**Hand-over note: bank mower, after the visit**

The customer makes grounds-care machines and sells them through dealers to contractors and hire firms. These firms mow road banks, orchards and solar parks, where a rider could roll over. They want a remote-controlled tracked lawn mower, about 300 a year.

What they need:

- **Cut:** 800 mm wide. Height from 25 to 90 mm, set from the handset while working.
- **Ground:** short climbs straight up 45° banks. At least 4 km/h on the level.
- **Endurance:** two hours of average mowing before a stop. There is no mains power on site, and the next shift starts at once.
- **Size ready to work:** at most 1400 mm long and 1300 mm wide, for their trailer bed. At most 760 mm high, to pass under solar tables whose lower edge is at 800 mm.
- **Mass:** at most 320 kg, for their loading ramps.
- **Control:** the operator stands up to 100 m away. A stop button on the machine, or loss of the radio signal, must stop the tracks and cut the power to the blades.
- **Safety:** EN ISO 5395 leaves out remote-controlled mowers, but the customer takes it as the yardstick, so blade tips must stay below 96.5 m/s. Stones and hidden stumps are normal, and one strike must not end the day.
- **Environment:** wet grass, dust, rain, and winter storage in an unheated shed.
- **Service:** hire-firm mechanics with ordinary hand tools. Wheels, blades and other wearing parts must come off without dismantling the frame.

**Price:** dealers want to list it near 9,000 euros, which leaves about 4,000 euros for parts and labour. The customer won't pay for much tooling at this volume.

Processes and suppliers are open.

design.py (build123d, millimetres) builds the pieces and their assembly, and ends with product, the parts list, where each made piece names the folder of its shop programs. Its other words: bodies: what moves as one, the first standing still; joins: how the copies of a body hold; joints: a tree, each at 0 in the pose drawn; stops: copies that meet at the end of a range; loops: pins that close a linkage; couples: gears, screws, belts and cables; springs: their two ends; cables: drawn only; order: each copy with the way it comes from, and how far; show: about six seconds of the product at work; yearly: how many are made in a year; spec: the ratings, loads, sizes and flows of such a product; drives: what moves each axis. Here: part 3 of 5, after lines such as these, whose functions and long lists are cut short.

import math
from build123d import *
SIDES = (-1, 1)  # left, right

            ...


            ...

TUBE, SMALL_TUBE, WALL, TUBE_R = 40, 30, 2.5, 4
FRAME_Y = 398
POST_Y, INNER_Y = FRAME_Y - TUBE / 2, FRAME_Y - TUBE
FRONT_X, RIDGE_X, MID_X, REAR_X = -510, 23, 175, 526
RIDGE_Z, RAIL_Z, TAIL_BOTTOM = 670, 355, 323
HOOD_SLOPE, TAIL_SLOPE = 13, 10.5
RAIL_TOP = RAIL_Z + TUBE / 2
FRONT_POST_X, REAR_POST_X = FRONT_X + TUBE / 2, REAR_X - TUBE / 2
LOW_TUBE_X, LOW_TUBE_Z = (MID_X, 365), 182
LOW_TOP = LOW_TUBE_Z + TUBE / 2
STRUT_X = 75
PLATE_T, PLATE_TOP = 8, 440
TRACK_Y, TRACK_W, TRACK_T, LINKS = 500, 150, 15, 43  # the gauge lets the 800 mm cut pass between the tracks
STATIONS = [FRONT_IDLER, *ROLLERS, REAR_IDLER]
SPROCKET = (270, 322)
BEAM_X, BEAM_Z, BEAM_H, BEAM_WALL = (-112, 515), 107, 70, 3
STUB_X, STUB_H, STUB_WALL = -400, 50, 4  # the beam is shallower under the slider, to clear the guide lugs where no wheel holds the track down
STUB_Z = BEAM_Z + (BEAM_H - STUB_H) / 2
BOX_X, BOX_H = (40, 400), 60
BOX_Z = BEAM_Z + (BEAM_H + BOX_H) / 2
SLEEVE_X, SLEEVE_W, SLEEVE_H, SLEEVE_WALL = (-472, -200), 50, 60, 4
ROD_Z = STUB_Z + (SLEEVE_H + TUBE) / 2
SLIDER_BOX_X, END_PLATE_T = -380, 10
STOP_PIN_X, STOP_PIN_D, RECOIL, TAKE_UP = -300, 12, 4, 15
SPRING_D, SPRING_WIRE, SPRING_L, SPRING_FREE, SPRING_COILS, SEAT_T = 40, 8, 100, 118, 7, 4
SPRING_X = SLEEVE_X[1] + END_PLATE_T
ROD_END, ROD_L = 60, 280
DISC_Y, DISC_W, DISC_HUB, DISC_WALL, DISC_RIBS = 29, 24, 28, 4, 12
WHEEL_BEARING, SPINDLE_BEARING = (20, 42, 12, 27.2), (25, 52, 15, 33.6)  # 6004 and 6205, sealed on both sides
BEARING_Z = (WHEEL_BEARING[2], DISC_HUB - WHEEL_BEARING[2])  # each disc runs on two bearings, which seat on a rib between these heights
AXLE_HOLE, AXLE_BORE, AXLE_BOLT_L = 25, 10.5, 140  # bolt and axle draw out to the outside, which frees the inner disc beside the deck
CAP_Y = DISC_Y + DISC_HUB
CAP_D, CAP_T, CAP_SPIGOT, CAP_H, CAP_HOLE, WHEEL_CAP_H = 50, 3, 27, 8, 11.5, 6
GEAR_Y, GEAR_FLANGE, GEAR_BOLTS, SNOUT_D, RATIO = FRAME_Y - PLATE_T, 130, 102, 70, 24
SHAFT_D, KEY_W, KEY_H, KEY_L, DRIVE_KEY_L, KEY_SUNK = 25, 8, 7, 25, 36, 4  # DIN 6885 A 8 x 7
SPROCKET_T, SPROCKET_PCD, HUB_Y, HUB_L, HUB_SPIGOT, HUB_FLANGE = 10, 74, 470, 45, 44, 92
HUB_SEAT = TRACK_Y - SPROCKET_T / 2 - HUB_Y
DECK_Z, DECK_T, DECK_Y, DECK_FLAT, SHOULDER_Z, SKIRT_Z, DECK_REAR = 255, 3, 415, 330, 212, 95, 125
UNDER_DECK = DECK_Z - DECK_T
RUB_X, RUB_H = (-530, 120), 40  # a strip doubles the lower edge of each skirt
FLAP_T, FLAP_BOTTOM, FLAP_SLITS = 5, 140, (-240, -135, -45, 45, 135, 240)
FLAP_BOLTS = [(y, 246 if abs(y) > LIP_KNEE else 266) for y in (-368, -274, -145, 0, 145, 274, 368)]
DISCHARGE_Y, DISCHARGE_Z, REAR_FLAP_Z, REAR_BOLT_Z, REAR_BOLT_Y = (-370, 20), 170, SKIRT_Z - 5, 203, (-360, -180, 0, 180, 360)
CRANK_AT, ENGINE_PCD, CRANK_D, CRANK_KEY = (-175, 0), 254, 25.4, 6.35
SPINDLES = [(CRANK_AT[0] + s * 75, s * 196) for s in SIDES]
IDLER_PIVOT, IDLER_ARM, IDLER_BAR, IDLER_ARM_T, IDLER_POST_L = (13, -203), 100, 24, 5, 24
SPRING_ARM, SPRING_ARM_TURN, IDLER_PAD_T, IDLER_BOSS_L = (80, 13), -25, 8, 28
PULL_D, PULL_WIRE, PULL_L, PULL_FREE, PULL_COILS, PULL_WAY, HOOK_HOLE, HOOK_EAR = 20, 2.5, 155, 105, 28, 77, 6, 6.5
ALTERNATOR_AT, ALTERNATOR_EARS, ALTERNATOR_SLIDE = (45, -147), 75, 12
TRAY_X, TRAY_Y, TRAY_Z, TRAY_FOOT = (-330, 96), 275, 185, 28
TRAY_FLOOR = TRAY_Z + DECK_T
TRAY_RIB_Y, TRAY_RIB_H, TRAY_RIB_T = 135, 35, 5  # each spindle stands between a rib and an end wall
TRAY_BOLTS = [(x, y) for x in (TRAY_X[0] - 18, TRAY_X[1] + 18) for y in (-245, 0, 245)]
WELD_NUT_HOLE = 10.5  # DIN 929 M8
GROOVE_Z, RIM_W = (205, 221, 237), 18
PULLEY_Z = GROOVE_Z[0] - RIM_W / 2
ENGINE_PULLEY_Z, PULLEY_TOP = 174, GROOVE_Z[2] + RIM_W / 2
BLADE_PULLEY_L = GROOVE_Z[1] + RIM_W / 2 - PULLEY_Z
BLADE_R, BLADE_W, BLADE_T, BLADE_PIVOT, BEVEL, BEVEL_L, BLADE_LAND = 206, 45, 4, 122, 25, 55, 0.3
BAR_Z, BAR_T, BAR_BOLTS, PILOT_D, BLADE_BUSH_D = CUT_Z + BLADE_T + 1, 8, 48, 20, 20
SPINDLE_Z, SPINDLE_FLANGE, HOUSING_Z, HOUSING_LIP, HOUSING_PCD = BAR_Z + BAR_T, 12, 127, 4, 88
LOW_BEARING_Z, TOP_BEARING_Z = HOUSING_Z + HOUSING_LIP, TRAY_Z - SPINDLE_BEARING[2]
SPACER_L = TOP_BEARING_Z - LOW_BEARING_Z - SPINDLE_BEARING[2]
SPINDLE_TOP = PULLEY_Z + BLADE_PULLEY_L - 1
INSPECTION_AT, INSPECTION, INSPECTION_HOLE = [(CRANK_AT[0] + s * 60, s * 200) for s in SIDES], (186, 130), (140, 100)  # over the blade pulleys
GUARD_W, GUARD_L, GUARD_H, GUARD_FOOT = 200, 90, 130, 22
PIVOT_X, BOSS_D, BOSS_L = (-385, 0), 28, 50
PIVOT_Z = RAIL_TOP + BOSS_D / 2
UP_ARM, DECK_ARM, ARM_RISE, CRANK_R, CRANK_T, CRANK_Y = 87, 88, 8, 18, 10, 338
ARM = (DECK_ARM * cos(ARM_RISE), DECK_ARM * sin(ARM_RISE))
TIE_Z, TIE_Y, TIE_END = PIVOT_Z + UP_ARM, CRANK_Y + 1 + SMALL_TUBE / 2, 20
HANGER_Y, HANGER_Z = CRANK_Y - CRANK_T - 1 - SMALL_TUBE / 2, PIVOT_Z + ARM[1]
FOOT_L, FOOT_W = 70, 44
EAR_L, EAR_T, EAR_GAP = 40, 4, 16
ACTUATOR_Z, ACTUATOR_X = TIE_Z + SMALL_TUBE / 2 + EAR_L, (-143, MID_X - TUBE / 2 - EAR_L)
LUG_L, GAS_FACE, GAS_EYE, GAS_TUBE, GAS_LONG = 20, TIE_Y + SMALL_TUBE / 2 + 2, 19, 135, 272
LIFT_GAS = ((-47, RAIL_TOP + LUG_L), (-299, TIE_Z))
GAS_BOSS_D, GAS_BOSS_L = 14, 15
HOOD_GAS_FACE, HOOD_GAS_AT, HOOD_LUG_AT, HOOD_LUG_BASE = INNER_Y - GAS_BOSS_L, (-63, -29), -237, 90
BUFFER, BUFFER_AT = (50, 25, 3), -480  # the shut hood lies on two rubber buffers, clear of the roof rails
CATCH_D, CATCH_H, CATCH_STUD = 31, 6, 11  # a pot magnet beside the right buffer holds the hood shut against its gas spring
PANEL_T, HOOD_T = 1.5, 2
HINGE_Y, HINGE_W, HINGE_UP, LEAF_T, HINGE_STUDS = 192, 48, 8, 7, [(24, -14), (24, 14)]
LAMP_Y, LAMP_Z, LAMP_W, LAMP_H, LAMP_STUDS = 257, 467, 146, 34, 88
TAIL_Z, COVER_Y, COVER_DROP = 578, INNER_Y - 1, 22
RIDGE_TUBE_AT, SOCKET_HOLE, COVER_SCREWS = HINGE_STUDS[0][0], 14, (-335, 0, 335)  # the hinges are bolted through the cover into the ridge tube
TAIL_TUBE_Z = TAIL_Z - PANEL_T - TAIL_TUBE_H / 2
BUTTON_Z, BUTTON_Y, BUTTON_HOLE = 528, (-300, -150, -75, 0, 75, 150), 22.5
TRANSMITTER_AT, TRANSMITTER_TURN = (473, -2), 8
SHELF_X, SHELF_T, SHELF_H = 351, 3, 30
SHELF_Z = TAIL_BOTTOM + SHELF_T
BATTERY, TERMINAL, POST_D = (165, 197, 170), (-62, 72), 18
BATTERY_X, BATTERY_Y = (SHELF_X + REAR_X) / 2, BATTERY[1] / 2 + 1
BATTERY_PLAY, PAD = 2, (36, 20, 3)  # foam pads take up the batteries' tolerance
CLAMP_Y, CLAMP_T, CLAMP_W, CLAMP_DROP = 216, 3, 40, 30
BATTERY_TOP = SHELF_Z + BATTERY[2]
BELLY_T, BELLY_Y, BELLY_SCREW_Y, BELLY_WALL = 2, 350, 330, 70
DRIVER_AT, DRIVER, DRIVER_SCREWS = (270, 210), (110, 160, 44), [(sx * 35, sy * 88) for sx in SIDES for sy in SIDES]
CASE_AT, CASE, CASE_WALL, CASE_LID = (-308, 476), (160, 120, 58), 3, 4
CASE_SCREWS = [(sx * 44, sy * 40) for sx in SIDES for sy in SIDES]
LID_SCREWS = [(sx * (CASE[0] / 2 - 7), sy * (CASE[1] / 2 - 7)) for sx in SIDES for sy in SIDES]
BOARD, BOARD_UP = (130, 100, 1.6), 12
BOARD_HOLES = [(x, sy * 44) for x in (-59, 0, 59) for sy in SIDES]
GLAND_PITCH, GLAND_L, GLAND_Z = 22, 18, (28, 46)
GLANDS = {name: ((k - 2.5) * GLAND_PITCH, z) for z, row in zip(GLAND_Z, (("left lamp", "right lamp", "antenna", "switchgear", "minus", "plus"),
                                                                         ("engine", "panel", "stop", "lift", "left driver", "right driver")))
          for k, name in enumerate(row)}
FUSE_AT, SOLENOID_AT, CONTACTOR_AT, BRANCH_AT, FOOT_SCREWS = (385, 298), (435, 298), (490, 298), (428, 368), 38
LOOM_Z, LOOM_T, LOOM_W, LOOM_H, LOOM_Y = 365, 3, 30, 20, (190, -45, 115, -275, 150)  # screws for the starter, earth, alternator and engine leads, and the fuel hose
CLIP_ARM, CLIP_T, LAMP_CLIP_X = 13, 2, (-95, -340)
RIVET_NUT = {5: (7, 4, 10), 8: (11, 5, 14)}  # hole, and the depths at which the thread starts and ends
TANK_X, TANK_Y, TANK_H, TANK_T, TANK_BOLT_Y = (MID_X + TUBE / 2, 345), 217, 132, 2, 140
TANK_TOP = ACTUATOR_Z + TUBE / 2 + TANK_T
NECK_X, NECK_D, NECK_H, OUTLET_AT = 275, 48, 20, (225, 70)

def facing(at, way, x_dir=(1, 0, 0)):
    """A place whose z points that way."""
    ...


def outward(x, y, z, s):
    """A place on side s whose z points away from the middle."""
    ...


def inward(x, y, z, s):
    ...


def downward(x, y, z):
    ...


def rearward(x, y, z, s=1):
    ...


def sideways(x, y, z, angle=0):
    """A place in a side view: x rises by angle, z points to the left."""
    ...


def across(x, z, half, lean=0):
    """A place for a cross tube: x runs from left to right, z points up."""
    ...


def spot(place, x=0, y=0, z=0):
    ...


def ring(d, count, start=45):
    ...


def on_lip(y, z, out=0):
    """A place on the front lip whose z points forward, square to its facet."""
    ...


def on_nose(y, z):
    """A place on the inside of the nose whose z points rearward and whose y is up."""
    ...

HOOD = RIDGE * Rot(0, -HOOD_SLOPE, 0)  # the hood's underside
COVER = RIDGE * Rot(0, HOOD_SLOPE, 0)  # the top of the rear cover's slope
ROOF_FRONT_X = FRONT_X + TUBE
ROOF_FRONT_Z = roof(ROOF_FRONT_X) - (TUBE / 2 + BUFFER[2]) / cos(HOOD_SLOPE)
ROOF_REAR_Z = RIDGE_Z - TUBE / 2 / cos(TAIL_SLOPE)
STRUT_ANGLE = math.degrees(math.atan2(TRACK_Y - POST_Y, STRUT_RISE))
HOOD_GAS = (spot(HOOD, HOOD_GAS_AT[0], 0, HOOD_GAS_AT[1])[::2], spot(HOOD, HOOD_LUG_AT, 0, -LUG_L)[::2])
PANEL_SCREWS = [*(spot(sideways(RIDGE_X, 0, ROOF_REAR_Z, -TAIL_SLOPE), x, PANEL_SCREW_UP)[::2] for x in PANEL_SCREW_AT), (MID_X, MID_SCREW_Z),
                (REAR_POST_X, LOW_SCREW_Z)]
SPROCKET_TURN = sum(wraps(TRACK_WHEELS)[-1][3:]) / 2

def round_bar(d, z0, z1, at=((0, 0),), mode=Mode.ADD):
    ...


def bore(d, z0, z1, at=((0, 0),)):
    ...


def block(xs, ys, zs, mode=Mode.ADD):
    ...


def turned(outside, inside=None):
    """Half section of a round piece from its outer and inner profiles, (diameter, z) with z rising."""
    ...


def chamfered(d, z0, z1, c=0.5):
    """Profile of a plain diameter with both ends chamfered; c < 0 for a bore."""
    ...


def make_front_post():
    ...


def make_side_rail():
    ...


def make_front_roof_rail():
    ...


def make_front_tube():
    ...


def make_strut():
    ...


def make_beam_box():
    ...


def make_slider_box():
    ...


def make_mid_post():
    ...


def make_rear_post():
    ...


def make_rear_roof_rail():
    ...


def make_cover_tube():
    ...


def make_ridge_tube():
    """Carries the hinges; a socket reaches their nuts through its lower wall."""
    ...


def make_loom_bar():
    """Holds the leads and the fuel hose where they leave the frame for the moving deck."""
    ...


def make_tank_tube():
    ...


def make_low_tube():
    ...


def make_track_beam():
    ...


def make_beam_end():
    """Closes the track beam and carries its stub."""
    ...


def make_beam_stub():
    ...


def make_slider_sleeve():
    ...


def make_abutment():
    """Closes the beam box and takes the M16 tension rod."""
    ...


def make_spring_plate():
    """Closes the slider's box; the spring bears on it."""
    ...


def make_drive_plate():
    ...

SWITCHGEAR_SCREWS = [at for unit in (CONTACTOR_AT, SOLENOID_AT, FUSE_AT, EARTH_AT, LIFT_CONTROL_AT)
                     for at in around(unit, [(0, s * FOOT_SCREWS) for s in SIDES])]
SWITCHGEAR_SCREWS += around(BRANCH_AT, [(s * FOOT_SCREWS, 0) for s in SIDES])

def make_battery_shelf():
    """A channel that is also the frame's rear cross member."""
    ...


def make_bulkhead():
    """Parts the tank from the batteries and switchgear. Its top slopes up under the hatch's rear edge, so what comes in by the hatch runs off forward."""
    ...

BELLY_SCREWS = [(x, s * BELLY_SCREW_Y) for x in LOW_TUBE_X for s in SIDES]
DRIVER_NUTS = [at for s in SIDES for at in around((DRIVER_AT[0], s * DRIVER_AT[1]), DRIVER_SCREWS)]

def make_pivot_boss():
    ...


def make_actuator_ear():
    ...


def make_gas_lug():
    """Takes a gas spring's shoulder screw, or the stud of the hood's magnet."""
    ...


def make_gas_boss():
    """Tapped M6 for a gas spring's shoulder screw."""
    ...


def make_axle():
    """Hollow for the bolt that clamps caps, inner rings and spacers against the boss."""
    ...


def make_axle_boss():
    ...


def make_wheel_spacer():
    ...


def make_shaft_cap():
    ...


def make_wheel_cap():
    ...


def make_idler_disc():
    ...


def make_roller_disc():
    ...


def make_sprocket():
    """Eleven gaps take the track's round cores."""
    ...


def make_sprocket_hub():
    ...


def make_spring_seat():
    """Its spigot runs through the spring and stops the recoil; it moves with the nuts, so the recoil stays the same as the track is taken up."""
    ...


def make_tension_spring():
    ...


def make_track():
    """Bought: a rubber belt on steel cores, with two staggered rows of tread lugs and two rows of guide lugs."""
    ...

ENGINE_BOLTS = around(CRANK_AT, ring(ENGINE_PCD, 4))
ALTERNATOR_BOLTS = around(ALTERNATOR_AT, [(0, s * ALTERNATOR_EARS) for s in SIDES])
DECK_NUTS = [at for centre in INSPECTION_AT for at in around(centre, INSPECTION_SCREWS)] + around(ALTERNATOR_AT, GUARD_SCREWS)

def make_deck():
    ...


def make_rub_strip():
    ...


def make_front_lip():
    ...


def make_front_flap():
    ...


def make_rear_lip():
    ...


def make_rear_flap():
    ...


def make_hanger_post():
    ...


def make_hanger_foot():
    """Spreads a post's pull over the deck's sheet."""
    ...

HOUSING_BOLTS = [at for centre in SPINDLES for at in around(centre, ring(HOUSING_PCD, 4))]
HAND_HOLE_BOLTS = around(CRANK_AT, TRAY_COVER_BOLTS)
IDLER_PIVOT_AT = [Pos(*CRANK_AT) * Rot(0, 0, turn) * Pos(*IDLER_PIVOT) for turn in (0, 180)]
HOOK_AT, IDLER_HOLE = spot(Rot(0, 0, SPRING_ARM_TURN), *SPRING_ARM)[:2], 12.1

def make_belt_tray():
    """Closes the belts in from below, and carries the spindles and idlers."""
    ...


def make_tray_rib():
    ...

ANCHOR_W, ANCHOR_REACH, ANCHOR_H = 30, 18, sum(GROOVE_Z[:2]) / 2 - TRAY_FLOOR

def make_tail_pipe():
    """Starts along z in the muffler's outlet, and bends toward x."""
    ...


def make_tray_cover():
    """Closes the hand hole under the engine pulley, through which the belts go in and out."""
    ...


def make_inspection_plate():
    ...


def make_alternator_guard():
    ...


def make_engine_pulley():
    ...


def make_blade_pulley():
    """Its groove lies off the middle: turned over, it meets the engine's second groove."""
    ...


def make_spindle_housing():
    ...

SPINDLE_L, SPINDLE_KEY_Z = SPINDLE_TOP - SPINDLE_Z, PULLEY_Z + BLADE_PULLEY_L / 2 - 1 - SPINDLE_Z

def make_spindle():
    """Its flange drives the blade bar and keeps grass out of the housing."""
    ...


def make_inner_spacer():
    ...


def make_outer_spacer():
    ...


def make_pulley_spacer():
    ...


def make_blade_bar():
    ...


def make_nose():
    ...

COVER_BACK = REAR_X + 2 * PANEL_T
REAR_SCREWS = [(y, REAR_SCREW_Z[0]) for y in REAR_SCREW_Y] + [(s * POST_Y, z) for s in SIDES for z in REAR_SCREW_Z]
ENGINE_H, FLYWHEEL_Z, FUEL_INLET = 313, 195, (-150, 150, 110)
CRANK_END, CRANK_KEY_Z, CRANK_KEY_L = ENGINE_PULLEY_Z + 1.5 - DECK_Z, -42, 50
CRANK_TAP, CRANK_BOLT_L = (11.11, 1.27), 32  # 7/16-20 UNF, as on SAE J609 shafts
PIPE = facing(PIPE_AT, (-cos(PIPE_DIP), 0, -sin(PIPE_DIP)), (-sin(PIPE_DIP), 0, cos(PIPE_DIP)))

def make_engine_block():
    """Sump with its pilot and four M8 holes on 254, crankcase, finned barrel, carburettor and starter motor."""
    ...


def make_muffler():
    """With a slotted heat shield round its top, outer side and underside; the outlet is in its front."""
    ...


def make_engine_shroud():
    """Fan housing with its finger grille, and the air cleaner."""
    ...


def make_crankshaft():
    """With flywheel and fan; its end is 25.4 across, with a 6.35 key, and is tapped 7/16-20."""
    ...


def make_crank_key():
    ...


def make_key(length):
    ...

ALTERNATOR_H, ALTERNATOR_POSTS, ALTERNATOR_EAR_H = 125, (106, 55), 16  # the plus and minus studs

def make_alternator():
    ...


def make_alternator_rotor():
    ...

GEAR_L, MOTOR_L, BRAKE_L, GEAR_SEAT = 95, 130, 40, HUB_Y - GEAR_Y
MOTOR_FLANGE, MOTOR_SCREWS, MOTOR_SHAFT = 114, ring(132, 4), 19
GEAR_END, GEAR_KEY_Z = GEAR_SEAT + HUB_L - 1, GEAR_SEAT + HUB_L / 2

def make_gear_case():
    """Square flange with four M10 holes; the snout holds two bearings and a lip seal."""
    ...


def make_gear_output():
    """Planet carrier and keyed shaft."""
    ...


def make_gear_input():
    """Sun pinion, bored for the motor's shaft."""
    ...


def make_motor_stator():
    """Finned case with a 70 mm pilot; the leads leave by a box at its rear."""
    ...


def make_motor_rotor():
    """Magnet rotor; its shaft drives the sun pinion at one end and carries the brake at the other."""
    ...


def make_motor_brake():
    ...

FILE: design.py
def hinge_leaf(s, seat, length):
    """A leaf that lies on the hood (s = -1) or the cover (s = 1), with two M5 studs beneath; the pin is on the origin."""
    on_panel = Pos(0, 0, -HINGE_UP) * Rot(0, s * HOOD_SLOPE, 0)
    knuckles = [(-11.7, 11.7)] if s < 0 else [(-HINGE_W / 2, -12), (12, HINGE_W / 2)]
    with BuildPart() as p:
        with BuildSketch(Plane(on_panel).offset(seat)):
            with Locations((s * (6 + length) / 2, 0)):
                RectangleRounded(length - 6, HINGE_W, 3)
        extrude(amount=LEAF_T, taper=6)
        with Locations(on_panel):
            round_bar(5, seat - 11, seat, [(s * x, y) for x, y in HINGE_STUDS])
            for ys in knuckles:
                block((0, s * 10), ys, (seat + 3, seat + LEAF_T))
        with Locations(sideways(0, 0, 0)):
            for ys in knuckles:
                round_bar(11, *ys)
            if s < 0:
                bore(5.1, -HINGE_W, HINGE_W)
            else:
                round_bar(5, -12, 12)
    return p.part


def make_hood_leaf():
    return hinge_leaf(-1, HOOD_T, 38)


def make_cover_leaf():
    return hinge_leaf(1, 0, 42)


LENS_RIM = (-LAMP_W / 2 - 2, LAMP_W / 2 + 2), (-LAMP_H / 2 - 2, LAMP_H / 2 + 2), (8, 10)  # lies behind the lamp's bezel


def make_lamp():
    with BuildPart() as p:
        with BuildSketch():
            RectangleRounded(LAMP_W + 10, LAMP_H + 10, 6)
        extrude(amount=30)
        with BuildSketch():
            SlotOverall(2 * LAMP_STUDS + 16, 16)
        extrude(amount=2)
        with Locations((0, 0, 33)):
            with GridLocations(12, 0, 11, 1):
                Box(3, LAMP_H, 6)
        block((-LAMP_W / 2, LAMP_W / 2), (-LAMP_H / 2, LAMP_H / 2), (0, 10), Mode.SUBTRACT)
        block(*LENS_RIM, Mode.SUBTRACT)
        bore(5.5, 0, 2, [(s * LAMP_STUDS, 0) for s in SIDES])
    return p.part


def make_lamp_lens():
    with BuildPart() as p:
        block(*LENS_RIM)
        block((-LAMP_W / 2 + 3, LAMP_W / 2 - 3), (-LAMP_H / 2 + 3, LAMP_H / 2 - 3), (5, 10))
        with BuildSketch(Plane.XY.offset(5)):
            with GridLocations(LAMP_W / 2 - 2, 0, 2, 1):
                RectangleRounded(LAMP_W / 2 - 6, LAMP_H - 8, 3)
        extrude(amount=-3, taper=20)
    return p.part


def make_battery():
    with BuildPart() as p:
        with BuildSketch():
            RectangleRounded(*BATTERY[:2], 6)
        extrude(amount=BATTERY[2])
        fillet(p.edges().filter_by(Axis.Z, reverse=True), 4)
        round_bar(POST_D, BATTERY[2], BATTERY[2] + 8, [(TERMINAL[0], s * TERMINAL[1]) for s in SIDES])
    return p.part


def make_pad(size):
    with BuildPart() as p:
        Box(*size, align=(Align.CENTER, Align.CENTER, Align.MIN))
    return p.part


def make_hood_magnet():
    """In a rubber coat; it stands on the origin, with its M6 stud beneath."""
    with BuildPart() as p:
        revolve(turned(chamfered(CATCH_D, 0, CATCH_H)), Axis.Z)
        shank(6, CATCH_STUD)
    return p.part


def make_terminal_boot():
    """Stretches over a battery post and covers its lug; the lead leaves along x."""
    with BuildPart() as p:
        revolve(turned([(28, 0), (28, 15), (22, 18)]), Axis.Z)
        with Locations(rearward(0, 0, 8)):
            round_bar(15, 0, 24)
            bore(10, 0, 24)
        bore(0.97 * POST_D, 0, 15)
    return p.part


DRIVER_SOCKET = 3


def make_motor_driver():
    """Supply and command sockets at the rear; motor, Hall and brake sockets at either end."""
    with BuildPart() as p:
        block((-DRIVER[0] / 2, DRIVER[0] / 2), (-DRIVER[1] / 2, DRIVER[1] / 2), (0, DRIVER[2] - 8))
        block((-DRIVER[0] / 2 + 10, DRIVER[0] / 2 - 10), (-DRIVER[1] / 2 - 15, DRIVER[1] / 2 + 15), (0, 3))
        with Locations((0, 0, DRIVER[2] - 4)):
            with GridLocations(10, 0, 11, 1):
                Box(3, DRIVER[1], 8)
        block((0, DRIVER[0] / 2 + DRIVER_SOCKET), (-72, 72), (12, 28))
        block((-12, 45), (-DRIVER[1] / 2 - DRIVER_SOCKET, DRIVER[1] / 2 + DRIVER_SOCKET), (12, 28))
        bore(5.5, 0, 3, DRIVER_SCREWS)
    return p.part


STUD_Y = 14


def switchgear(width, length, height, r, studs=(-STUD_Y, STUD_Y), d=8):
    """A body on a foot with two holes, and terminal studs on top."""
    with BuildPart() as p:
        with BuildSketch():
            SlotOverall(2 * FOOT_SCREWS + 16, 20, rotation=90)
        extrude(amount=3)
        with BuildSketch():
            RectangleRounded(width, length, r)
        extrude(amount=height)
        round_bar(d + 5, height, height + 6, [(0, y) for y in studs])
        round_bar(d, height, height + 14, [(0, y) for y in studs])
        bore(5.5, 0, 3, [(0, s * FOOT_SCREWS) for s in SIDES])
    return p.part


CONTACTOR_H, SOLENOID_H, FUSE_H, EARTH_H, THREE_STUDS, FOUR_STUDS = 66, 56, 30, 16, (-20, 0, 20), (-22, -8, 8, 22)


def make_contactor():
    return switchgear(48, 54, CONTACTOR_H, 20)


def make_starter_solenoid():
    return switchgear(42, 46, SOLENOID_H, 18)


def make_main_fuse():
    """Its studs: the 80 A way from the alternator, the battery, the 200 A way to the isolator."""
    return switchgear(30, 58, FUSE_H, 4, THREE_STUDS)


def make_branch_fuses():
    """Its studs, in pairs: the 25 A way to the lift controller, the 10 A way to the control board."""
    return switchgear(30, 58, FUSE_H, 4, FOUR_STUDS, 5)


def make_earth_block():
    return switchgear(24, 58, EARTH_H, 4, THREE_STUDS)


def make_lift_controller():
    """Its studs: the two motor poles, then plus and minus; the command socket is in its front."""
    return switchgear(50, 58, FUSE_H, 4, FOUR_STUDS, 5)


def panel_unit(head, depth=34, thread=22):
    """A button or gauge for a 22 mm hole: its head's profile, on a threaded barrel."""
    with BuildPart() as p:
        revolve(turned([(thread, -depth), (thread, 0), *head]), Axis.Z)
    return p.part


def make_push_button():
    return panel_unit([(29, 0), (29, 6), (22, 8), (22, 11)])


def make_stop_button():
    return panel_unit([(30, 0), (30, 8), (20, 8), (20, 16), (40, 18), (40, 25), (28, 30)])


def make_battery_meter():
    return panel_unit([(30, 0), (30, 8), (27, 10)])


def make_antenna():
    return panel_unit([(46, 0), (46, 8), (36, 15)], 14)


def make_button_nut():
    with BuildPart() as p:
        with BuildSketch():
            RegularPolygon(13, 6, major_radius=False)
        extrude(amount=5)
        bore(22, 0, 5)
    return p.part


def make_isolator():
    with BuildPart() as p:
        round_bar(44, -36, 0)
        round_bar(10, -46, -36, [(0, s * 11) for s in SIDES])
        round_bar(24, 0, 12)
    return p.part


def make_isolator_knob():
    with BuildPart() as p:
        revolve(turned([(38, 0), (38, 10), (32, 14)]), Axis.Z)
        block((-17, 17), (-4, 4), (10, 24))
        bore(24, 0, 11)
    return p.part


RECEIVER = (46, 24, 16)


def make_receiver():
    with BuildPart() as p:
        with BuildSketch():
            RectangleRounded(*RECEIVER[:2], 2)
        extrude(amount=RECEIVER[2])
    return p.part


def make_grommet(hole, t, way):
    with BuildPart() as p:
        revolve(turned([(hole + 3, -2), (hole + 3, 0), (hole, 0), (hole, t), (hole + 3, t), (hole + 3, t + 2)]), Axis.Z)
        bore(way, -2, t + 2)
    return p.part


def make_board_box():
    """Stands on its back, with its glands pointing down; all its tapped inserts are blind."""
    with BuildPart() as p:
        with BuildSketch():
            RectangleRounded(*CASE[:2], 6)
        extrude(amount=CASE[2])
        with BuildSketch(Plane.XY.offset(CASE_WALL)):
            RectangleRounded(CASE[0] - 2 * CASE_WALL, CASE[1] - 2 * CASE_WALL, 3)
            with Locations(*LID_SCREWS):
                Circle(6.5, mode=Mode.SUBTRACT)
        extrude(amount=CASE[2], mode=Mode.SUBTRACT)
        round_bar(7, CASE_WALL, BOARD_UP, BOARD_HOLES)
        round_bar(11, CASE_WALL, 9, CASE_SCREWS)
        with Locations(*[facing((x, -CASE[1] / 2, z), (0, -1, 0)) for x, z in GLANDS.values()]):
            round_bar(16, 0, 4)
            round_bar(14, 4, GLAND_L)
            bore(7, -CASE_WALL, GLAND_L)
        bore(3, BOARD_UP - 7, BOARD_UP, BOARD_HOLES)
        bore(4, CASE[2] - 10, CASE[2], LID_SCREWS)
        bore(5, 0, 7.5, CASE_SCREWS)
    return p.part


def make_board_lid():
    with BuildPart() as p:
        with BuildSketch():
            RectangleRounded(*CASE[:2], 6)
        extrude(amount=CASE_LID)
        bore(4.5, 0, CASE_LID, LID_SCREWS)
    return p.part


def make_fuel_cap():
    with BuildPart() as p:
        revolve(turned([(60, -12), (60, 3), (54, 6)]), Axis.Z)
        bore(NECK_D, -12, 0)
        with Locations((0, 0, -3)):
            with PolarLocations(33, 10):
                Cylinder(5, 18, mode=Mode.SUBTRACT)
    return p.part


RADIO, RADIO_SPLIT, RADIO_H, RADIO_WALL, RADIO_STICK, RADIO_HANDLE = (104, 200), 24, 46, 3, 70, 85


def transmitter_handle():
    with BuildPart() as p:
        with BuildLine() as path:
            FilletPolyline((-37, 0, -RADIO_WALL), (-37, 0, 12), (-54, 34, 42), (54, 34, 42), (37, 0, 12), (37, 0, -RADIO_WALL), radius=12)
        with BuildSketch(Plane.XY.offset(-RADIO_WALL)):
            with Locations((-37, 0)):
                Circle(5.5)
        sweep(path=path.line)
    return p.part


def make_transmitter_body():
    """The black back, with all that stands through the case: screen, keys, throttle knob, toggles, sticks and handles."""
    with BuildPart() as stick:
        revolve(turned([(30, -RADIO_WALL), (30, 0), (46, 0), (44, 3), (24, 4), (16, 10), (6, 12), (6, 20), (10, 21), (10, 32)]), Axis.Z)
    handle = transmitter_handle()
    with BuildPart() as p:
        with BuildSketch(Plane.XY.offset(12)) as waist:
            RectangleRounded(*RADIO, 22)
        extrude(amount=RADIO_SPLIT - 12)
        extrude(waist.sketch, amount=-12, taper=56)
        with BuildSketch(Plane.XY.offset(RADIO_SPLIT)):
            RectangleRounded(RADIO[0] - 2 * RADIO_WALL, RADIO[1] - 2 * RADIO_WALL, 22 - RADIO_WALL)
        extrude(amount=RADIO_H - RADIO_WALL - RADIO_SPLIT)
        with BuildSketch(Plane.XY.offset(RADIO_H + 1)):
            RectangleRounded(48, 70, 4)
            with Locations((-36, 0)):
                Rectangle(4, 100)
            with Locations((-28, 0), (28, 0)):
                Rectangle(12, 3)
            with Locations((33, 0)):
                Rectangle(2, 62)
            with Locations(*[(-36, s * 53) for s in SIDES]):
                SlotOverall(44, 13, rotation=90)
        extrude(amount=-1 - RADIO_WALL)
        with Locations((0, 0, RADIO_H)):
            block((-17, 17), (-28, 28), (0.5, 1), Mode.SUBTRACT)
            round_bar(17, 0, 14, [(-34, 0)])
            round_bar(7, 0, 3, [(33, 12 * k - 30) for k in range(6)])
            for d, high in ((9, 4), (3.5, 15)):
                round_bar(d, 0, high, [(-36, s * y) for s in SIDES for y in (38, 53, 68)])
        with Locations(*[(0, s * RADIO_STICK, RADIO_H) for s in SIDES]):
            add(stick.part)
        with Locations(*[Rot(0, 0, turn) * Pos(0, RADIO_HANDLE, RADIO_H) for turn in (0, 180)]):
            add(handle)
    return p.part


def make_transmitter_case():
    body = make_transmitter_body()
    with BuildPart() as p:
        with BuildSketch(Plane.XY.offset(RADIO_SPLIT)):
            RectangleRounded(*RADIO, 22)
        extrude(amount=RADIO_H - RADIO_SPLIT)
        fillet(p.edges().group_by(Axis.Z)[-1], 6)
        add(body, mode=Mode.SUBTRACT)
    return p.part


# ---- Standard parts
# Across flats; heights of head, nut and locknut
HEXAGON = {3: (5.5, 2, 2.4, 4), 5: (8, 3.5, 4.7, 6.2), 6: (10, 4, 5.2, 7), 8: (13, 5.3, 6.8, 9.2), 10: (16, 6.4, 8.4, 11.4), 12: (18, 7.5, 10.8, 14.4),
           16: (24, 10, 14.8, 0)}
FLANGED = {6: (10, 6.6, 14.2), 8: (13, 8.1, 18), 10: (15, 9.2, 22.3), CRANK_TAP[0]: (15.9, 9.9, 23.6)}  # DIN 6921 and IFI 111: across flats, height, flange


def hexagon(af, high):
    with BuildPart() as p:
        with BuildSketch():
            RegularPolygon(af / 2, 6, major_radius=False)
        extrude(amount=high)
        revolve(turned([(af, 0), (1.2 * af, 0.08 * af), (1.2 * af, high - 0.08 * af), (af, high)]), Axis.Z, mode=Mode.INTERSECT)
    return p.part


def shank(d, length, top=0):
    revolve(turned([(d - min(1.2, d / 4), -length), (d, min(0.6, d / 8) - length), (d, top)]), Axis.Z)


def make_bolt(d, length):
    with BuildPart() as p:
        add(hexagon(*HEXAGON[d][:2]))
        shank(d, length)
    return p.part


def make_flange_bolt(d, length):
    af, high, flange = FLANGED[d]
    with BuildPart() as p:
        add(hexagon(af, high))
        revolve(turned([(flange, 0), (flange, 0.15 * d), (af - 1, 0.3 * d)]), Axis.Z)
        shank(d, length)
    return p.part


def make_carriage_bolt():
    """ISO 8678 M8 x 30, with a short square neck."""
    with BuildPart() as p:
        revolve(turned([(20, 0), (20, 1), (15, 3.4), (7, 4.8)]), Axis.Z)
        with BuildSketch():
            RectangleRounded(8.4, 8.4, 1)
        extrude(amount=-2.8)
        shank(8, 30)
    return p.part


def make_rivet_nut(d):
    hole, start, end = RIVET_NUT[d]
    with BuildPart() as p:
        revolve(turned([(hole - 0.6, -end), (hole, 0.3 - end), (hole, 0)], [(d, -end), (d, -start), (d + 0.4, -start), (d + 0.4, 0)]), Axis.Z)
    return p.part


def make_spring_pin(d, length):
    """ISO 8752."""
    with BuildPart() as p:
        revolve(turned(chamfered(d, 0, length, 0.8)), Axis.Z)
        bore(0.6 * d, 0, length)
        block((-0.5, 0.5), (0, d), (0, length), Mode.SUBTRACT)
    return p.part


def make_clip(d):
    """A rubber-lined P-clip for a lead that runs along x; its screw is on the origin."""
    with BuildPart() as p:
        block((-6, 6), (-6, CLIP_ARM), (0, CLIP_T))
        with Locations(rearward(0, CLIP_ARM, CLIP_T + d / 2)):
            round_bar(d + 2 * CLIP_T - 0.4, -6, 6)
            bore(d, -6, 6)
        bore(5.5, 0, CLIP_T)
    return p.part


HOSE_D = 12


def make_hose_clip():
    with BuildPart() as p:
        round_bar(HOSE_D + 2, -4, 4)
        for s in SIDES:
            block((HOSE_D / 2 - 1, HOSE_D / 2 + 6), (s * 3, s * 4), (0, s * 4))
        bore(HOSE_D, -4, 4)
    return p.part


def make_nut(d, locking=True):
    af, _, high, with_ring = HEXAGON[d]
    with BuildPart() as p:
        add(hexagon(af, high))
        if locking:
            revolve(turned([(0.94 * af, high), (0.8 * af, with_ring)]), Axis.Z)
        bore(d, 0, high + with_ring)
    return p.part


def socket(af, z0, z1):
    with BuildSketch(Plane.XY.offset(z0)) as hole:
        RegularPolygon(af / 2, 6, major_radius=False)
    extrude(hole.sketch, amount=z1 - z0, mode=Mode.SUBTRACT)


def make_button_screw(d, length):
    head, high, key = {3: (5.7, 1.65, 2), 4: (7.6, 2.2, 2.5), 5: (9.5, 2.75, 3)}[d]
    with BuildPart() as p:
        revolve(turned([(head, 0), (head, 0.15 * high), (0.85 * head, 0.55 * high), (0.45 * head, high)]), Axis.Z)
        shank(d, length)
        socket(key, 0.4 * high, high)
    return p.part


def make_cap_screw(d, length):
    with BuildPart() as p:
        revolve(turned([(1.625 * d, 0), (1.625 * d, 0.9 * d), (1.45 * d, d)]), Axis.Z)
        shank(d, length)
        socket(0.75 * d, 0.45 * d, d)
    return p.part


def make_weld_nut():
    with BuildPart() as p:
        add(hexagon(14, 6.5))
        round_bar(WELD_NUT_HOLE - 0.1, -0.9, 0)
        bore(8, -0.9, 6.5)
    return p.part


def make_blade_screw(length=30):
    with BuildPart() as p:
        revolve(turned([(10, -6.2), (22.4, 0)]), Axis.Z)
        shank(10, length, -6.2)
        socket(6, -4.4, 0)
    return p.part


SHOULDER_THREAD = 11


def make_shoulder_screw(length):
    """ISO 7379, with a shoulder of 8 and an M6 thread."""
    with BuildPart() as p:
        round_bar(8, 0, length)
        round_bar(13, length, length + 5.5)
        shank(6, SHOULDER_THREAD)
        socket(4, length + 2.2, length + 5.5)
    return p.part


def make_rod(d, length):
    with BuildPart() as p:
        shank(d, length)
    return p.part


def make_pin(d, length, c):
    with BuildPart() as p:
        revolve(turned(chamfered(d, 0, length, c)), Axis.Z)
    return p.part


def make_washer(hole, d, t):
    with BuildPart() as p:
        round_bar(d, 0, t)
        bore(hole, 0, t)
    return p.part


def make_inner_ring(size):
    return make_washer(size[0], size[3], size[2])


def make_outer_ring(size):
    hole, d, w, race = size
    with BuildPart() as p:
        revolve(turned([(d, 0), (d, w)], [(d + hole - race, 0), (d + hole - race, 0.3), (race + 0.1, 0.3), (race + 0.1, w - 0.3), (d + hole - race, w - 0.3),
                                          (d + hole - race, w)]), Axis.Z)
    return p.part


# ---- Where the copies go; in each list the left side comes first
WHEELS = [(s, k, way) for s in SIDES for k in range(len(STATIONS)) for way in (s, -s)]  # side, station, and the way that the disc faces
WHEEL_AT = [facing((STATIONS[k][0], s * TRACK_Y, STATIONS[k][1]), (0, way, 0)) for s, k, way in WHEELS]
IS_IDLER = [k in (0, len(STATIONS) - 1) for s, k, way in WHEELS]
GEAR_AT = [outward(SPROCKET[0], GEAR_Y, SPROCKET[1], s) for s in SIDES]
HUB_AT = [outward(SPROCKET[0], HUB_Y, SPROCKET[1], s) * Rot(0, 0, -s * SPROCKET_TURN) for s in SIDES]
OUTPUT_AT = [hub * Pos(0, 0, -GEAR_SEAT) for hub in HUB_AT]
ENGINE = Pos(*CRANK_AT, DECK_Z)
SPINDLE_AT = [Pos(x, y, 0) * Rot(0, 0, turn) for (x, y), turn in zip(SPINDLES, (0, 90))]
BLADE_AT = [place * Rot(0, 0, turn) * Pos(BLADE_PIVOT, 0, 0) for place in SPINDLE_AT for turn in (0, 180)]
IDLER_AT = [pivot * Pos(0, IDLER_ARM, z) for pivot, z in zip(IDLER_PIVOT_AT, GROOVE_Z)]
IDLER_ARM_Z = [z - s * (IDLER_POST_L + IDLER_ARM_T) / 2 for s, z in zip(SIDES, GROOVE_Z)]  # over the left belt, under the right one
IDLER_SEAT_AT = [pivot * Pos(0, 0, TRAY_FLOOR + IDLER_PAD_T) for pivot in IDLER_PIVOT_AT]
HOOK_IN, PULL_SPAN = (HOOK_HOLE - PULL_WIRE) / 2 - 0.5, math.sqrt(PULL_L ** 2 - (IDLER_ARM_Z[0] - TRAY_FLOOR - ANCHOR_H) ** 2)
PULL_AT = [pivot * Pos(*HOOK_AT) * Rot(0, 0, PULL_WAY) * Pos(HOOK_IN, 0) for pivot in IDLER_PIVOT_AT]
PULL_ENDS = [(Vector(spot(place, 0, 0, z)), Vector(spot(place, PULL_SPAN, 0, TRAY_FLOOR + ANCHOR_H))) for place, z in zip(PULL_AT, IDLER_ARM_Z)]
CRANKS = [(s, x) for s in SIDES for x in PIVOT_X]
PIVOT_AT = [outward(x, CRANK_Y, PIVOT_Z, s) for s, x in CRANKS]
LINK_AT = [outward(x, CRANK_Y, TIE_Z, s) for s, x in CRANKS] + [inward(x + ARM[0], CRANK_Y - CRANK_T, HANGER_Z, s) for s, x in CRANKS]
EYE_AT = [outward(x, TIE_Y, ACTUATOR_Z, s) for s in SIDES for x in ACTUATOR_X]
EAR_OFF = (EAR_GAP + EAR_T) / 2
GAS = [(*LIFT_GAS, s * (GAS_FACE + GAS_EYE / 2 + 0.5), s) for s in SIDES] + [(*HOOD_GAS, HOOD_GAS_FACE - GAS_EYE / 2 - 0.5, -1)]  # tube's eye, rod's eye, y, and the side of the screw heads
GAS_ANGLE = [math.degrees(math.atan2(b[1] - a[1], b[0] - a[0])) for a, b, y, way in GAS]
LAMP_AT = [on_nose(s * LAMP_Y, LAMP_Z) for s in SIDES]
LAMP_STUD_AT = [place * Pos(s * LAMP_STUDS, 0, 0) for place in LAMP_AT for s in SIDES]
FLAP_BOLT_AT = [on_lip(y, z) for y, z in FLAP_BOLTS] + [rearward(DECK_REAR + DECK_T, y, REAR_BOLT_Z) for y in REAR_BOLT_Y]
HINGE_AT = [Pos(RIDGE_X, s * HINGE_Y, RIDGE_Z + HINGE_UP) for s in SIDES]
BUTTON_AT = [rearward(REAR_X + PANEL_T, y, BUTTON_Z) for y in BUTTON_Y]

RIDGE_TUBE = spot(COVER, RIDGE_TUBE_AT, 0, -PANEL_T - TUBE / 2)
BOARD_BOX = rearward(SHELF_X, *CASE_AT)
RECEIVER_AT = BOARD_BOX * facing((-30, CASE[1] / 2 - CASE_WALL, CASE[2] - 15), (0, -1, 0))
POLE_AT = [Pos(BATTERY_X + TERMINAL[0], s * BATTERY_Y + end * TERMINAL[1], BATTERY_TOP) * Rot(0, 0, 90 * end) for s in SIDES for end in SIDES]
RADIO_AT = Pos(*TRANSMITTER_AT, TAIL_Z) * Rot(0, 0, TRANSMITTER_TURN)
NUT_16 = HEXAGON[16][2]
SEAT_X = SPRING_X + SPRING_L + SEAT_T
CLAMP_FOOT = BATTERY_TOP - CLAMP_DROP + CLAMP_T
FLIP = Rot(180, 0, 0)
SHAFT_END_AT = [place * Pos(0, 0, HUB_L + CAP_H) for place in HUB_AT] + [place * Pos(0, 0, SPINDLE_TOP + 1 + CAP_H) for place in SPINDLE_AT]
CRANK_BOLT_AT = downward(*CRANK_AT, ENGINE_PULLEY_Z - CAP_H)
WHEEL_BEARING_AT = [place * Pos(0, 0, DISC_Y + z) for place in WHEEL_AT for z in (0, BEARING_Z[1])]
WHEEL_END_AT = [place * Pos(0, 0, CAP_Y + WHEEL_CAP_H) for place in WHEEL_AT]
EAR_AT = [sideways(x, s * TIE_Y + side * EAR_OFF, z, turn) for x, z, turn in ((MID_X - TUBE / 2, ACTUATOR_Z, 90), (ACTUATOR_X[0], ACTUATOR_Z - EAR_L, 0))
          for s in SIDES for side in (-s, s)]
CATCH_AT = HOOD * Pos(BUFFER_AT, INNER_Y - LUG_L, -CATCH_H)
GAS_LUG_AT = [sideways(LIFT_GAS[0][0], s * (GAS_FACE - EAR_T / 2), RAIL_TOP) for s in SIDES] + [CATCH_AT * Pos(0, LUG_L, -EAR_T / 2) * FLIP]
GAS_SCREW_AT = [facing((x, y - way * (GAS_EYE / 2 + 0.5), z), (0, way, 0)) for a, b, y, way in GAS for x, z in (a, b)]
GAS_NUT_AT = [GAS_SCREW_AT[n] * Pos(0, 0, -EAR_T) * FLIP for n in (0, 2, 5)]
EYE_SCREW_AT = [place * Pos(0, 0, -EAR_GAP / 2 - EAR_T - 0.5) for place in EYE_AT]
SIDE_SCREW_AT = [outward(x, FRAME_Y, z, s) for s in SIDES for x, z in PANEL_SCREWS]
LOOM_CLIP_AT = [Pos(MID_X + LOOM_T, y, LOOM_Z) for y in LOOM_Y]
LAMP_CLIP_AT = [HOOD * downward(x, s * POST_Y, -TUBE - BUFFER[2]) * Rot(0, 0, 90 - 90 * s) for s in SIDES for x in LAMP_CLIP_X]
HOSE_CLIP_AT = [downward(*OUTLET_AT, TANK_TOP - TANK_H - 12), ENGINE * rearward(*FUEL_INLET) * Pos(0, 0, 9)]
PAD_AT = [rearward(x, s * BATTERY_Y, SHELF_Z + 16, way) for x, way in ((SHELF_X + SHELF_T, 1), (REAR_X - SHELF_T, -1)) for s in SIDES]
PAD_AT += [inward(BATTERY_X, y, BATTERY_TOP - 15, s) for s, y in ((-1, BATTERY_PLAY / 2), *[(s, BATTERY_Y + BATTERY[1] / 2 + BATTERY_PLAY) for s in SIDES])]
RIVET_NUTS = [  # what each M5 rivet nut is set in, and where
    *zip([f"{tube_name}-{n}" for n in (1, 2) for tube_name in ["Rear roof rail"] * 3 + ["Mid post", "Rear post"]], SIDE_SCREW_AT),
    *zip(["Battery shelf-1"] * 2 + ["Rear post-1"] * 2 + ["Rear post-2"] * 2, [rearward(REAR_X, y, z) for y, z in REAR_SCREWS]),
    *[("Cover tube-1", rearward(COVER_BACK - PANEL_T, y, TAIL_TUBE_Z)) for y in COVER_SCREWS],
    *[(f"Low tube-{1 + LOW_TUBE_X.index(x)}", Pos(x, y, LOW_TOP)) for x, y in BELLY_SCREWS],
    *[("Battery shelf-1", Pos(x, y, SHELF_Z)) for x, y in SWITCHGEAR_SCREWS],
    *[("Loom bar-1", place) for place in LOOM_CLIP_AT],
    *zip([f"Front roof rail-{n}" for n in (1, 1, 2, 2)], LAMP_CLIP_AT),
    *[("Belly plate-1", Pos(x, y, LOW_TOP + BELLY_T)) for x, y in DRIVER_NUTS],
    *[("Deck-1", Pos(x, y, DECK_Z)) for x, y in DECK_NUTS],
]


def at_each(places, piece):
    return [place * piece for place in places]


def at_level(points, z, piece, turn=Location()):
    return [Pos(x, y, z) * turn * piece for x, y in points]


if __name__ == "__main__":
    bolt_m10, bolt_m8 = make_flange_bolt(10, 25), make_flange_bolt(8, 16)
    screw_m5, nut_m5, nut_m6 = make_button_screw(5, 12), make_nut(5), make_nut(6)
    assembly = Compound(children=[
        *at_each([across(x, LOW_TUBE_Z, TRACK_Y - TUBE / 2) for x in LOW_TUBE_X], make_low_tube()),  # Low tube
        *at_each([sideways(BEAM_X[0], s * TRACK_Y, BEAM_Z) for s in SIDES], make_track_beam()),  # Track beam
        *at_each([rearward(BEAM_X[0] - END_PLATE_T, s * TRACK_Y, BEAM_Z) for s in SIDES], make_beam_end()),  # Beam end
        *at_each([sideways(STUB_X, s * TRACK_Y, STUB_Z) for s in SIDES], make_beam_stub()),  # Beam stub
        *at_each([sideways(BOX_X[0], s * TRACK_Y, BOX_Z) for s in SIDES], make_beam_box()),  # Beam box
        *at_each([rearward(BOX_X[0] - END_PLATE_T, s * TRACK_Y, ROD_Z) for s in SIDES], make_abutment()),  # Abutment
        *at_each([sideways(MID_X, s * POST_Y, LOW_TOP, 90) for s in SIDES], make_mid_post()),  # Mid post
        *at_each([sideways(FRONT_POST_X, s * POST_Y, RAIL_Z - TUBE / 2, 90) for s in SIDES], make_front_post()),  # Front post
        *at_each([sideways(REAR_POST_X, s * POST_Y, TAIL_BOTTOM, 90) for s in SIDES], make_rear_post()),  # Rear post
        *at_each([sideways(ROOF_FRONT_X, s * POST_Y, RAIL_Z) for s in SIDES], make_side_rail()),  # Side rail
        *at_each([sideways(ROOF_FRONT_X, s * POST_Y, ROOF_FRONT_Z, HOOD_SLOPE) for s in SIDES], make_front_roof_rail()),  # Front roof rail
        *at_each([sideways(RIDGE_X, s * POST_Y, ROOF_REAR_Z, -TAIL_SLOPE) for s in SIDES], make_rear_roof_rail()),  # Rear roof rail
        *at_each([facing((STRUT_X, s * TRACK_Y, LOW_TOP), (-s, 0, 0), (0, -s * sin(STRUT_ANGLE), cos(STRUT_ANGLE))) for s in SIDES], make_strut()),  # Strut
        across(FRONT_POST_X, RAIL_Z, INNER_Y) * make_front_tube(),  # Front tube-1
        across(MID_X, ACTUATOR_Z, INNER_Y) * make_tank_tube(),  # Tank tube-1
        across(COVER_BACK - PANEL_T - TUBE / 2, TAIL_TUBE_Z, INNER_Y, 90) * make_cover_tube(),  # Cover tube-1
        across(*RIDGE_TUBE[::2], INNER_Y, HOOD_SLOPE) * make_ridge_tube(),  # Ridge tube-1
        Pos(MID_X, 0, LOOM_Z) * make_loom_bar(),  # Loom bar-1
        *at_each([sideways(SPROCKET[0], s * (FRAME_Y - PLATE_T / 2), SPROCKET[1]) for s in SIDES], make_drive_plate()),  # Drive plate
        Pos(0, 0, TAIL_BOTTOM) * make_battery_shelf(),  # Battery shelf-1
        make_bulkhead(),  # Bulkhead-1
        make_nose(),  # Nose-1
        *at_each([place * Pos(0, 0, 1) for place in PIVOT_AT], make_pivot_boss()),  # Pivot boss
        *at_each(EAR_AT, make_actuator_ear()),  # Actuator ear
        *at_each(GAS_LUG_AT, make_gas_lug()),  # Gas lug
        *at_each([GAS_SCREW_AT[n] * Pos(0, 0, -GAS_BOSS_L) for n in (1, 3, 4)], make_gas_boss()),  # Gas boss
        *at_each([place for host, place in RIVET_NUTS], make_rivet_nut(5)),  # Rivet nut

        *at_each([sideways(SLEEVE_X[0], s * TRACK_Y, STUB_Z) for s in SIDES], make_slider_sleeve()),  # Slider sleeve
        *at_each([sideways(SLIDER_BOX_X, s * TRACK_Y, ROD_Z) for s in SIDES], make_slider_box()),  # Slider box
        *at_each([rearward(SLEEVE_X[1], s * TRACK_Y, ROD_Z) for s in SIDES], make_spring_plate()),  # Spring plate
        *at_each([sideways(STOP_PIN_X, s * TRACK_Y + SLEEVE_W / 2, STUB_Z) for s in SIDES], make_spring_pin(STOP_PIN_D, SLEEVE_W)),  # Stop pin
        *at_each([rearward(ROD_END - ROD_L, s * TRACK_Y, ROD_Z, -1) for s in SIDES], make_rod(16, ROD_L)),  # Tension rod
        *at_each([rearward(x, s * TRACK_Y, ROD_Z) for x in (BOX_X[0] - END_PLATE_T - NUT_16, SEAT_X + NUT_16, SEAT_X) for s in SIDES], make_nut(16, False)),  # Tension nut
        *at_each([rearward(SEAT_X, s * TRACK_Y, ROD_Z, -1) for s in SIDES], make_spring_seat()),  # Spring seat
        *at_each([rearward(SPRING_X, s * TRACK_Y, ROD_Z) for s in SIDES], make_tension_spring()),  # Tension spring
        *at_each([place * Pos(0, 0, -DISC_Y) for place in WHEEL_AT[::2]], make_axle_boss()),  # Axle boss
        *at_each(WHEEL_AT[::2], make_axle()),  # Axle
        *at_each([place * Pos(0, 0, DISC_Y) for place, big in zip(WHEEL_AT, IS_IDLER) if big], make_idler_disc()),  # Idler disc
        *at_each([place * Pos(0, 0, DISC_Y) for place, big in zip(WHEEL_AT, IS_IDLER) if not big], make_roller_disc()),  # Roller disc
        *at_each(WHEEL_BEARING_AT, make_inner_ring(WHEEL_BEARING)),  # Wheel bearing inner
        *at_each(WHEEL_BEARING_AT, make_outer_ring(WHEEL_BEARING)),  # Wheel bearing outer
        *at_each([place * Pos(0, 0, DISC_Y + BEARING_Z[0]) for place in WHEEL_AT], make_wheel_spacer()),  # Wheel spacer
        *at_each([place * Pos(0, 0, CAP_Y) for place in WHEEL_AT], make_wheel_cap()),  # Wheel cap
        *at_each(WHEEL_END_AT[::2], make_flange_bolt(10, AXLE_BOLT_L)),  # Axle bolt
        *at_each(WHEEL_END_AT[1::2], make_nut(10)),  # Axle nut
        *at_each([sideways(0, s * TRACK_Y, 0) for s in SIDES], make_track()),  # Track

        *at_each(GEAR_AT, make_gear_case()),  # Gear case
        *at_each(OUTPUT_AT, make_gear_output()),  # Gear output
        *at_each(GEAR_AT, make_gear_input()),  # Gear input
        *at_each(GEAR_AT, make_motor_stator()),  # Motor stator
        *at_each(GEAR_AT, make_motor_rotor()),  # Motor rotor
        *at_each(GEAR_AT, make_motor_brake()),  # Motor brake
        *at_each([place * downward(x, y, -GEAR_L - 10) for place in GEAR_AT for x, y in MOTOR_SCREWS], make_cap_screw(8, 20)),  # Motor screw
        *at_each([place * Pos(x, y, PLATE_T) for place in GEAR_AT for x, y in ring(GEAR_BOLTS * math.sqrt(2), 4)], bolt_m10),  # Gearmotor bolt
        *at_each([place * Pos(0, 0, GEAR_KEY_Z) for place in OUTPUT_AT], make_key(DRIVE_KEY_L)),  # Drive key
        *at_each(HUB_AT, make_sprocket_hub()),  # Sprocket hub
        *at_each([place * Pos(0, 0, HUB_SEAT) for place in HUB_AT], make_sprocket()),  # Sprocket
        *at_each([place * Pos(x, y, HUB_SEAT + SPROCKET_T) for place in HUB_AT for x, y in ring(SPROCKET_PCD, 4)], make_flange_bolt(8, 20)),  # Sprocket bolt
        *at_each([place * FLIP for place in [*SHAFT_END_AT, CRANK_BOLT_AT]], make_shaft_cap()),  # Shaft cap
        *at_each(SHAFT_END_AT, bolt_m10),  # Cap bolt

        make_deck(),  # Deck-1
        *at_each([outward(sum(RUB_X) / 2, DECK_Y, SKIRT_Z + RUB_H / 2, s) for s in SIDES], make_rub_strip()),  # Rub strip
        make_front_lip(),  # Front lip-1
        make_front_flap(),  # Front flap-1
        rearward(DECK_REAR, 0, 0) * make_rear_lip(),  # Rear lip-1
        rearward(DECK_REAR + DECK_T, 0, 0) * make_rear_flap(),  # Rear flap-1
        *at_each([place * Pos(0, 0, FLAP_T) for place in FLAP_BOLT_AT], make_flange_bolt(6, 25)),  # Flap bolt
        *at_each([place * Pos(0, 0, -DECK_T) * FLIP for place in FLAP_BOLT_AT], nut_m6),  # Flap nut
        *at_level([(x + ARM[0], s * (DECK_FLAT - 2 - FOOT_W / 2)) for s, x in CRANKS], DECK_Z, make_hanger_foot()),  # Hanger foot
        *at_each([sideways(x + ARM[0], s * HANGER_Y, DECK_Z + EAR_T, 90) for s, x in CRANKS], make_hanger_post()),  # Hanger post
        ENGINE * make_engine_block(),  # Engine block-1
        ENGINE * make_engine_shroud(),  # Engine shroud-1
        ENGINE * make_muffler(),  # Muffler-1
        ENGINE * PIPE * make_tail_pipe(),  # Tail pipe-1
        ENGINE * make_crankshaft(),  # Crankshaft-1
        ENGINE * Pos(0, 0, CRANK_KEY_Z) * make_crank_key(),  # Crank key-1
        Pos(*CRANK_AT, ENGINE_PULLEY_Z) * make_engine_pulley(),  # Engine pulley-1
        CRANK_BOLT_AT * make_flange_bolt(CRANK_TAP[0], CRANK_BOLT_L),  # Crank bolt-1
        *at_level(ENGINE_BOLTS, UNDER_DECK, make_flange_bolt(8, 20), FLIP),  # Engine bolt
        Pos(*ALTERNATOR_AT, DECK_Z) * make_alternator(),  # Alternator-1
        Pos(*ALTERNATOR_AT, DECK_Z) * make_alternator_rotor(),  # Alternator rotor-1
        *at_level(ALTERNATOR_BOLTS, UNDER_DECK, make_carriage_bolt(), FLIP),  # Alternator bolt
        *at_level(ALTERNATOR_BOLTS, DECK_Z + ALTERNATOR_EAR_H, make_nut(8)),  # Alternator nut
        downward(*ALTERNATOR_AT, DECK_Z + GUARD_H) * Rot(0, 0, 90) * make_alternator_guard(),  # Alternator guard-1
        *at_level(INSPECTION_AT, DECK_Z, make_inspection_plate()),  # Inspection plate
        *at_level(DECK_NUTS, DECK_Z + HOOD_T, screw_m5),  # Deck screw
        Pos(0, 0, TRAY_Z) * make_belt_tray(),  # Belt tray-1
        *at_each([sideways(sum(TRAY_X) / 2, s * TRAY_RIB_Y, TRAY_Z) for s in SIDES], make_tray_rib()),  # Tray rib
        Pos(*CRANK_AT, TRAY_Z - DECK_T) * make_tray_cover(),  # Tray cover-1
        *at_each([Pos(x, y, z - DECK_T) * FLIP for z, bolts in ((UNDER_DECK, TRAY_BOLTS), (TRAY_Z, HAND_HOLE_BOLTS)) for x, y in bolts], bolt_m8),  # Tray bolt
        *at_each([Pos(x, y, z) for z, bolts in ((DECK_Z, TRAY_BOLTS), (TRAY_FLOOR, HAND_HOLE_BOLTS)) for x, y in bolts], make_weld_nut()),  # Tray nut
        *at_level(SPINDLES, HOUSING_Z, make_spindle_housing()),  # Spindle housing
        *at_level(HOUSING_BOLTS, TRAY_FLOOR, make_bolt(8, 16)),  # Housing bolt
        *at_each([Pos(x, y, z) for x, y in SPINDLES for z in (LOW_BEARING_Z, TOP_BEARING_Z)], make_inner_ring(SPINDLE_BEARING)),  # Spindle bearing inner
        *at_each([Pos(x, y, z) for x, y in SPINDLES for z in (LOW_BEARING_Z, TOP_BEARING_Z)], make_outer_ring(SPINDLE_BEARING)),  # Spindle bearing outer
        *at_level(SPINDLES, TOP_BEARING_Z - SPACER_L, make_inner_spacer()),  # Inner spacer
        *at_level(SPINDLES, TOP_BEARING_Z - SPACER_L, make_outer_spacer()),  # Outer spacer
        *at_level(SPINDLES, TRAY_Z, make_pulley_spacer()),  # Pulley spacer
        *at_each([place * Pos(0, 0, SPINDLE_Z) for place in SPINDLE_AT], make_spindle()),  # Spindle
        *at_each([place * Pos(0, 0, SPINDLE_Z + SPINDLE_KEY_Z) for place in SPINDLE_AT], make_key(KEY_L)),  # Spindle key
        *at_each([SPINDLE_AT[0] * Pos(0, 0, PULLEY_Z), SPINDLE_AT[1] * Pos(0, 0, PULLEY_Z + BLADE_PULLEY_L) * FLIP], make_blade_pulley()),  # Blade pulley
        *at_each([place * Pos(0, 0, BAR_Z) for place in SPINDLE_AT], make_blade_bar()),  # Blade bar
